We run surface-mount lines whose placement heads pick chip components by vacuum and change their own nozzles.
We need a replaceable push-on vacuum nozzle for these heads, as a wear part packed in pairs.

1. Volume is 25,000 pairs (50,000 nozzles) a year. Aim for EUR 8 a nozzle.
2. It picks flat-topped chips from 1.6 x 0.8 mm to 3.2 x 1.6 mm, 0.45 mm thick or more, with their long side in line with the head's keys.
3. It holds a chip with at least 0.04 N at 60 kPa below room pressure (the head can draw up to 75 kPa), and never swallows one, even end-on.
4. It fits the head's sleeve (head maker's pattern, no public standard). The sleeve is 8.1 mm h5 and reaches 5.0 mm beyond a flat shoulder. Its rubber ring is 8.35 mm outside, 0.5 mm thick, and starts 2.1 mm from the shoulder. Two opposite keys need slots 1.2 mm wide and 1.5 mm deep.
5. The suction face sits 15.1 ±0.05 mm from the shoulder and within 0.1 mm of the sleeve's axis.
6. The changer plate needs two opposite straight grooves, 0.7 mm wide, starting 7.0 mm from the shoulder, 5.0 mm across their floors, a quarter turn from the keys. Nothing may exceed 11 mm diameter.
7. Pull-off takes 3 to 15 N. The nozzle stays on during a 15 kPa blow-off pulse.
8. It takes 5 N of placing force, and a finger's 15 N sideways push at the suction face when mounted.
9. Resistance from suction face to sleeve is 10^4 to 10^9 ohms.
10. The camera must see a dark, matt ground behind the chip.
11. Each nozzle weighs under 1 g.
12. It works at 15 to 35 °C in clean, dry air. It is washed weekly in an ultrasonic bath of water and mild detergent at up to 60 °C, and must rinse clear.
13. The suction face lasts one million placements of ceramic-bodied chips.

## Design

**A chip 0.8 mm wide sets the suction opening**

Holding 0.04 N at 60 kPa takes 0.04 / 0.06 = 0.67 mm² of opening. A round hole of that area is 0.92 mm across, wider than the smallest chip, so it would leak. I make the opening oblong, 1.3 x 0.6 mm with rounded corners, in line with the keys. Its area is 0.76 mm², which gives 0.046 N.

Left open, that slot would admit the smallest chip end-on, since its end is only 0.8 x 0.45 mm. Two webs, each 0.2 mm thick, therefore divide it into three ports 0.3 mm wide. If the webs came up to the face, the vacuum would act on the ports alone: 3 x 0.161 = 0.48 mm², or 0.029 N, which is too little. So the webs stop 0.1 mm below the face. They also stay clear of the placing force.

A lip at least 0.17 mm wide surrounds the opening and makes the face 1.7 x 1.0 mm.

**A hard tip in a light body**

A nozzle moulded wholly in polymer is the cheapest choice, but ceramic chips would wear its face. One made wholly of zirconia has about 240 mm³ of material and weighs 1.5 g. A steel body alone weighs 1.7 g. Both exceed the 1 g limit, and an all-ceramic nozzle also needs a thin socket ground in hard material.

I therefore put zirconia only where the chip touches, about 20 mm³ of it, and make the body of static-dissipative PEEK. Together they weigh under 0.5 g.

A hardened steel tip, at about 700 HV, would wear sooner than zirconia at about 1,200 HV. Ordinary zirconia is an insulator, so the tip is a black dissipative grade of 10^5 to 10^7 ohm cm. Its exposed stem is 4.3 mm long with a 3.2 mm² section, so at the upper limit it has 10^8 ohm mm x 4.3 / 3.2 = 1.3 x 10^8 ohms. The narrowing point adds somewhat to that. Both materials are dark, which suits the camera.

**Joining the two without glue**

Gluing adds dosing and curing to 50,000 nozzles, and an ordinary adhesive film would interrupt the charge path. A plain press fit relies on polymer that relaxes with time. I mould the body round the tip instead: the resin shrinks on to the shank, seals it and touches it all round.

The shank is 2.3 mm across and 2.6 mm deep in the body. Two opposite cross grooves, 0.8 mm wide and 1.9 mm across their floors, fill with resin and lock it against pull and twist. They leave 0.4 mm of ceramic round the 1.1 mm air channel.

The shank's end rests on a shoulder round a 1.5 mm throat. That ring is 2.39 mm², so 5 N of placing force presses it with 2.1 MPa.

**A stem that survives a finger**

A 15 N side push at the face bends the stem's root with 15 x 4.3 = 64.5 N·mm. A 2.3 mm tube with a 1.1 mm bore has a section modulus of 1.13 mm³, so the stress is 57 MPa. Fired zirconia carries several hundred. A stem of only 1.7 mm, the length of the face, would see nearly three times as much. I keep 2.3 mm and narrow it only near the end, with a 1.2 mm cone and two slanted flats 2.5 mm long.

**A socket that seals beyond its key slots**

The bore is 8.1 H7 on the 8.1 h5 sleeve, so play is at most 0.021 mm. An 8.3 mm mouth leads the sleeve in. The key slots end 1.5 mm from the rim and the ring starts at 2.1 mm, so it seals on unbroken bore.

In a plain bore only friction would hold the nozzle. I add a shallow groove, 8.18 mm across, for the ring. The ring is squeezed 17% in the groove and 25% in the bore, so it has to be compressed again before the nozzle comes off.

The skirt is 9.1 mm outside, which leaves 0.5 mm round the bore. At the socket's closed end the outside turns into a 45 degree cone. A 10 mm collar and a 0.8 mm inside radius keep 0.72 mm of wall there. With a sharp corner it would be 0.39 mm.

**Grooves for the changer, room for the air**

The cone ends on a 6.8 mm neck, which takes the two changer grooves. Behind their floors a 3.8 mm chamber leaves about 0.63 mm of wall. The chamber also takes bulk out of the rear of the neck. A front cone runs down to 3.9 mm at the stem, which leaves 0.8 mm of wall round it.

From channel to throat, chamber and socket, the passage widens at each step. Dirt that passes the ports can rinse out at the rear, and one core can form the chamber and socket and draw out.

**Moulding for volume, turning for fit**

Turning the body from 10 mm PEEK bar would cut away about three quarters of an expensive material and still leave the tip to be fixed. Moulding does both jobs in one shot, which serves the price. Key slots and changer grooves run the same way, so two slides can release them. The gate sits on the thick neck and is drilled off, leaving a dimple below the surface.

Moulding the socket straight to size is the rival to boring it. The H7 band is only 0.015 mm, and a 0.2% change in shrinkage moves an 8.1 mm bore by 0.016 mm. So the socket is cored at 7.8 mm at the mouth, with 1 degree of draft, and then bored. The skirt is thus 0.65 mm thick at the rim while it fills.

The tip starts as a solid pressed pin, three diameters long. Channel, ports, pocket and anchor grooves are cut while it is green, with about 21% allowed for shrinkage. After firing, the stem, point and flats are ground and the face is lapped. Fired sizes can stray by 1%, or 0.023 mm on the stem, and the mould has to close on it.

**From loose tip to gauged nozzle**

Nothing is bought in as a finished part; the ring belongs to the head.

1. Wash the tip and inspect its ports.
2. Set it face first in the mould, with its flats square to the key slots. Either way round is right.
3. Inject the body and drill off the gate.
4. Locate the nozzle on its stem and face, then turn rim and socket in one chucking. The 15.1 mm is thus cut from the suction face itself, and the bore runs true to the tip.
5. Gauge length, run-out, pull-off, vacuum and resistance, and pack two identical nozzles.

**Check against the brief**

- **Price:** not costed. The small ceramic piece, the plain pressed blank and the moulded-in joint serve it.
- **Holding force:** met, 0.046 N at 60 kPa with the opening covered.
- **Chip range:** met for wider chips, to be tested for the smallest. That one covers the opening by 0.1 mm a side. An opening 0.65 mm wide would leave only 0.075 mm, and the face itself can sit 0.08 mm off centre. Off centre, 0.02 mm of the 0.1 mm is left, less than chips vary in width, so a narrow one may leak and the test needs the narrowest ones. Below 0.6 + 2 x 0.08 = 0.76 mm wide, a chip can uncover the opening. This stays open: the buyer has yet to be asked for the least width, and if it is lower, the opening must become narrower, and below 0.53 mm also longer to keep 0.04 N. The face also overhangs a 0.8 mm chip by 0.1 mm a side and could touch a close, tall neighbour.
- **Swallowing:** met, 0.3 mm ports against 0.45 mm chips.
- **Sleeve fit:** met on the given sizes at 20 °C. With no public standard behind them, I want a head measured before the first lot is bored.
- **Face height:** met by the turning set-up with the rim on the shoulder, and gauged to ±0.05 mm. Whether the ring lets the rim rest there is to be tested. The groove's far flank starts at 2.5 mm, just inside the ring's end at 2.6 mm; if that holds the rim off, the groove must move away from the rim.
- **Face centring:** met at 20 °C. Run-out of 0.05 mm puts the face 0.025 mm off axis. Full tilt in the bore adds 0.021 / 4.7 x 12.45 = 0.056 mm, for 0.08 mm in all. The fit at 15 and 35 °C is to be tested.
- **Changer grooves and diameter:** met; the grooves are 0.7 mm wide from 7.0 mm above the rim, 5.0 mm across their floors and a quarter turn from the key slots, and the collar is 10 mm against 11 mm allowed.
- **Pull-off:** to be tested. I estimate 3 to 10 N, so the low end has no margin. Blow-off pushes with only 0.015 x 51.5 = 0.8 N, so any nozzle that passes the 3 N gauge stays on.
- **Placing force:** met; about 10 MPa on the lip under the smallest chip, 2.1 MPa on the seat and about 0.5 MPa on the rim.
- **Side push:** met in the ceramic, to be tested in the body's thin skirt and in the seat. Pressure at the seat's edge peaks near 35 MPa, just where the body ends round the stem. A smooth cone down to a 2.6 mm nose would leave 0.15 mm of wall there, pulled with 35 x 2.3 / (2 x 0.15) = 268 MPa, and PEEK carries about 100. The 3.9 mm nose has 0.8 mm of wall, which sees 35 x 2.3 / (2 x 0.8) = 50 MPa on average and about 72 MPa at its inner edge. The resin's shrinkage on to the shank pulls on that wall as well, so the nose is to be tested too. Before release that stress has to be worked out and added to the 72 MPa; if the total exceeds what the PEEK carries, the nose must be thicker.
- **Resistance:** the tip's share fits; the whole path is to be tested.
- **Dark ground:** met by both materials; glare is to be tested under the camera.
- **Mass:** met, under 0.5 g.
- **Washing:** the passage has no deep pocket, only ledges about 0.1 mm wide behind the outer ports and the ring's groove, 0.04 mm deep; rinsing and repeated baths are to be tested.
- **Face life:** to be tested.

design.py (build123d, millimetres) builds the pieces and their assembly, and ends with product, the parts list, where each made piece names the folder of its shop programs. Its other words: joins: how the copies of a body hold; order: each copy with the way it comes from, and how far; beside: lies by the product; part_of: the larger machine; in_place: wound, tied or threaded where it sits; carries: the load of its use; yearly: how many are made in a year; spec: the ratings, loads, sizes and flows of such a product; tolerances: datums, sizes and fits that matter, by piece.

FILE: design.py
from math import atan2, cos, degrees, radians, sin, sqrt, tan

from build123d import *


# Body, outside: the rim lies on z = 0, the notches along x
SKIRT_D = 9.1
SKIRT_L, SKIRT_R = 4.6, 0.2
COLLAR_D, COLLAR_L = 10.0, 0.8
REAR_CONE_L = 1.6
NECK_D, NECK_L = 6.8, 1.6
NOSE_D, FRONT_CONE_L = 3.9, 2.2
NOTCH_W, NOTCH_L, NOTCH_LEAD = 1.2, 1.5, 0.15  # for the keys of the head's sleeve, machine maker's pattern
GROOVE_W, GROOVE_AF = 0.7, 5.0  # for the changer's plate, machine maker's pattern
DIMPLE_D, DIMPLE_ANGLE, GATE_Z = 1.2, 118, 7.9  # where the gate is trimmed off the neck
COLLAR_TOP = SKIRT_L + COLLAR_L
NECK_Z = COLLAR_TOP + REAR_CONE_L
NECK_TOP = NECK_Z + NECK_L
BODY_L = NECK_TOP + FRONT_CONE_L
DIMPLE_L = DIMPLE_D / 2 / tan(radians(DIMPLE_ANGLE / 2))
GATE = Plane((-NECK_D / 2, 0, GATE_Z), z_dir=(-1, 0, 0))

# Tip: the shank's end lies on z = 0, the face's long side along x
STEM_D, STEM_L = 2.3, 4.3
FACE_L, FACE_W = 1.7, 1.0
POINT_L, FLAT_L = 1.2, 2.5
PORTS, PORT_PITCH = 3, 0.5
PORT_W, PORT_L = 0.3, 0.6
WEB_SETBACK = 0.1  # the webs end under the face, so that the vacuum acts on all within the lip
WEB_L, PORT_DEPTH, CHANNEL_D = 1.2, 1.4, 1.1
SHANK_L = 2.6
ANCHOR_Z, ANCHOR_W, ANCHOR_AF, ANCHOR_R = 0.5, 0.8, 1.9, 0.15  # the body's resin fills two cross grooves
TIP_L, TIP_L_TOLERANCE = SHANK_L + STEM_L, 0.01
LENGTH = BODY_L + STEM_L
TIP_GRADE = "black static-dissipative zirconia: 3Y-TZP with iron oxide, 1e5 to 1e7 ohm cm throughout"

# The head's sleeve, machine maker's pattern, and the rubber ring round it (free size, height over the shoulder)
SLEEVE_D = 8.1
RING_D, RING_CORD, RING_Z = 8.35, 0.5, 2.1

# Body, inside
SOCKET_L, SOCKET_R = 5.8, 0.8
MOUTH_D, MOUTH_L = 8.3, 0.3  # leads in the sleeve and its ring
DETENT_D, DETENT_FLANK = 8.18, 0.1
FUNNEL_D, FUNNEL_L = 5.8, 0.7
CHAMBER_D, CHAMBER_R, CHAMBER_DRAFT = 3.8, 0.5, 3
THROAT_D, THROAT_L = 1.5, 0.6
CHAMBER_Z = SOCKET_L + FUNNEL_L
SEAT_Z = BODY_L - SHANK_L
THROAT_Z = SEAT_Z - THROAT_L
SOCKET_WALL = [(MOUTH_D / 2, 0), (SLEEVE_D / 2, MOUTH_L),
               (SLEEVE_D / 2, RING_Z - DETENT_FLANK), (DETENT_D / 2, RING_Z),
               (DETENT_D / 2, RING_Z + RING_CORD - DETENT_FLANK), (SLEEVE_D / 2, RING_Z + RING_CORD),
               (SLEEVE_D / 2, SOCKET_L)]

STANDING_TURN = -53
LYING_AT, LYING_TURN, LYING_ROLL = (10, 3.1), 25, 12
CORNER_DROP = (FACE_W * cos(radians(LYING_ROLL)) + sqrt(FACE_L**2 - FACE_W**2) * sin(radians(LYING_ROLL))) / 2
LEAN = atan2(COLLAR_D / 2 - CORNER_DROP, LENGTH - COLLAR_TOP)
LYING_Z = COLLAR_D / 2 * cos(LEAN) + COLLAR_TOP * sin(LEAN)
STANDING = Rot(Z=STANDING_TURN)
LYING = Pos(*LYING_AT, LYING_Z) * Rot(Z=LYING_TURN) * Rot(X=90 + degrees(LEAN)) * Rot(Z=180 - LYING_ROLL)
SEAT = Pos(Z=SEAT_Z)


def stem():
    """The tip's outer form: a round stem, its point and two slanted flats."""
    with BuildPart() as form:
        with BuildSketch(Plane.XZ):
            Polygon((0, 0), (STEM_D / 2, 0), (STEM_D / 2, TIP_L - POINT_L), (FACE_L / 2, TIP_L), (0, TIP_L), align=None)
        revolve(axis=Axis.Z)
        with BuildSketch(Plane.YZ):
            Polygon((FACE_W / 2, TIP_L), (STEM_D / 2, TIP_L - FLAT_L), (STEM_D / 2, TIP_L), align=None)
            mirror(about=Plane.YZ)
        extrude(amount=STEM_D, both=True, mode=Mode.SUBTRACT)
    return form.part


def make_tip(blank=None):
    with BuildPart() as tip:
        add(blank or stem())
        # Anchor grooves lock the shank against pulling and turning
        with BuildSketch(Plane.YZ):
            with Locations((ANCHOR_AF / 2, ANCHOR_Z)):
                RectangleRounded(STEM_D, ANCHOR_W, ANCHOR_R, align=Align.MIN)
            mirror(about=Plane.YZ)
        extrude(amount=STEM_D, both=True, mode=Mode.SUBTRACT)
        # Channel
        with BuildSketch(Plane.XY.offset(TIP_L - WEB_L)):
            Circle(CHANNEL_D / 2)
        extrude(amount=-TIP_L, mode=Mode.SUBTRACT)
        # Ports
        with BuildSketch(Plane.XY.offset(TIP_L - PORT_DEPTH)), GridLocations(PORT_PITCH, 0, PORTS, 1):
            SlotOverall(PORT_L, PORT_W, rotation=90)
        extrude(amount=TIP_L, mode=Mode.SUBTRACT)
        # Suction pocket over the webs
        with BuildSketch(Plane.XY.offset(TIP_L - WEB_SETBACK)):
            Rectangle((PORTS - 1) * PORT_PITCH, PORT_L)
        extrude(amount=TIP_L, mode=Mode.SUBTRACT)
    return tip.part


def passage(wall):
    """The room inside the body: the socket with the given wall, then funnel, chamber and throat."""
    roof = (CHAMBER_D / 2 - (THROAT_Z - CHAMBER_Z) * tan(radians(CHAMBER_DRAFT)), THROAT_Z)
    with BuildPart() as room:
        with BuildSketch(Plane.XZ) as profile:
            Polygon((0, wall[0][1]), *wall, (FUNNEL_D / 2, SOCKET_L), (CHAMBER_D / 2, CHAMBER_Z), roof,
                    (THROAT_D / 2, THROAT_Z), (THROAT_D / 2, SEAT_Z), (0, SEAT_Z), align=None)
            fillet(profile.vertices().sort_by_distance(wall[-1])[0], SOCKET_R)
            fillet(profile.vertices().sort_by_distance(roof)[0], CHAMBER_R)
        revolve(axis=Axis.Z)
    return room.part


def shell(wall):
    """The body round a socket with the given wall, from the rim to the floor."""
    rim = wall[0][1]
    with BuildPart() as body:
        # Skirt, collar, rear cone, neck and front cone
        with BuildSketch(Plane.XZ) as profile:
            Polygon((THROAT_D / 2, rim), (SKIRT_D / 2, rim), (SKIRT_D / 2, SKIRT_L), (COLLAR_D / 2, SKIRT_L), (COLLAR_D / 2, COLLAR_TOP),
                    (NECK_D / 2, NECK_Z), (NECK_D / 2, NECK_TOP), (NOSE_D / 2, BODY_L), (THROAT_D / 2, BODY_L), align=None)
            fillet(profile.vertices().sort_by_distance((SKIRT_D / 2, SKIRT_L))[0], SKIRT_R)
        revolve(axis=Axis.Z)
        add(passage(wall), mode=Mode.SUBTRACT)
        # The tip's shank is moulded in
        add(SEAT * make_tip(), mode=Mode.SUBTRACT)
        # Keying notches with their lead-ins
        with BuildSketch(Plane.YZ):
            SlotOverall(2 * NOTCH_L, NOTCH_W, rotation=90)
            RegularPolygon(NOTCH_W / 2 + NOTCH_LEAD, 4)
        extrude(amount=COLLAR_D, both=True, mode=Mode.SUBTRACT)
        # Changer grooves
        with BuildSketch(Plane.XY.offset(NECK_Z)):
            Circle(COLLAR_D / 2)
            Rectangle(2 * COLLAR_D, GROOVE_AF, mode=Mode.SUBTRACT)
        extrude(amount=GROOVE_W, mode=Mode.SUBTRACT)
    return body.part


def make_body():
    with BuildPart() as body:
        add(shell(SOCKET_WALL))
        # Gate dimple
        with Locations(GATE.offset(-DIMPLE_L / 2)):
            Cone(0, DIMPLE_D / 2, DIMPLE_L, mode=Mode.SUBTRACT)
    return body.part


if __name__ == "__main__":
    body, tip = make_body(), make_tip()
    assembly = Compound(children=[
        STANDING * body,  # Body-1
        STANDING * SEAT * tip,  # Tip-1
        LYING * body,  # Body-2
        LYING * SEAT * tip,  # Tip-2
    ])

SLEEVE = f"placement head sleeve {SLEEVE_D} h5, with a rubber ring {RING_D} x {RING_CORD} at {RING_Z} from its shoulder"
product = {
    "name": "SMT pick and place nozzle, pair",
    "yearly": 25000,  # pairs, for 50,000 nozzles that each work alone
    "part_of": "SMT placement head",
    "pieces": {
        "Body": {"folder": "body", "material": "PEEK ESD", "finish": "#26282c plastic"},
        # The powder is ordered by its grade, for 2e8 ohm at most from face to body, and is worked like any zirconia
        "Tip": {"folder": "tip", "material": "ceramic ZrO2", "grade": TIP_GRADE, "finish": "#353432 ceramic"},
    },
    # The body shrinks on to the shank, which it holds, seals and earths; the shoulder round the throat takes the placing force
    "joins": [["Body-1", "Tip-1", "overmould"], ["Body-2", "Tip-2", "overmould"]],
    "beside": ["Body-1", "Tip-1"],  # the two nozzles are equal and loose, so either lies beside the other
    "order": [
        {"put": ["Tip-1"]},
        {"put": ["Body-1"], "in_place": "poured"},  # its resin is injected round the tip
        {"group": "second nozzle", "steps": [
            {"put": ["Tip-2"]},
            {"put": ["Body-2"], "in_place": "poured"},
        ]},
        {"put": ["@second nozzle"], "from": [0, 0, 1], "travel": LENGTH},
    ],
    "tolerances": {
        "Body": {  # from the rim and the tip's axis, to which the socket is bored true
            "datums": [[0, (MOUTH_D + SKIRT_D) / 4, 0], [STEM_D / 2, 0, SEAT_Z + SHANK_L / 2]],
            "features": [{"at": [0, 0, SKIRT_L], "d": SLEEVE_D, "size": "H7", "position": 0.03, "ra": 0.8}],
        },
        "Tip": {  # from the shank's end and the stem
            "datums": [[0, (CHANNEL_D + STEM_D) / 4, 0], [STEM_D / 2, 0, SHANK_L]],
            "features": [
                {"at": [STEM_D / 2, 0, SHANK_L], "size": "h6"},
                {"at": [0, (PORT_L + FACE_W) / 4, TIP_L], "place": TIP_L_TOLERANCE, "ra": 0.2},
            ],
        },
    },
    "carries": [{"on": ["Tip-1"], "newtons": 5}],  # placement force
    "spec": {
        "mates": [  # no public standard: the sleeve's sizes are to be confirmed on a head before the first lot is bored
            ["Body-1", SLEEVE, [0, 0, 0], [0, 0, -1]],
            ["Body-2", SLEEVE, list(LYING.position), list(-LYING.z_axis.direction)],
        ],
        # Each finished nozzle, from the suction face to rim, socket and notches
        "acceptance": {"length": [LENGTH - 0.05, LENGTH + 0.05], "run_out": 0.05, "face_square": 0.01, "face_degrees": 1,
                       "ohms": [1e4, 1e9], "pull_off_newtons": [3, 15]},
        "vacuum": ["Body-1", "Tip-1", "Body-2", "Tip-2"],
        "mbar": 250,  # absolute, with the ports covered
        "range_c": [15, 35],
        "celsius": [5, 60],  # storage and the cleaning bath
        "loads": [
            {"on": "Tip-1", "newtons": 5, "way": [0, 0, -1], "at": [0, 0, LENGTH]},  # placing
            {"on": "Tip-1", "newtons": 15, "way": [1, 0, 0], "at": [0, 0, LENGTH]},  # a finger's side push, with the nozzle on its sleeve
        ],
        # The same in both nozzles; the valve belongs to the head
        "flows": [{"of": "air", "bar": -0.75, "in": [0, 0, LENGTH - WEB_L / 2], "out": [0, 0, SKIRT_L], "bore": PORT_W}],
    },
}
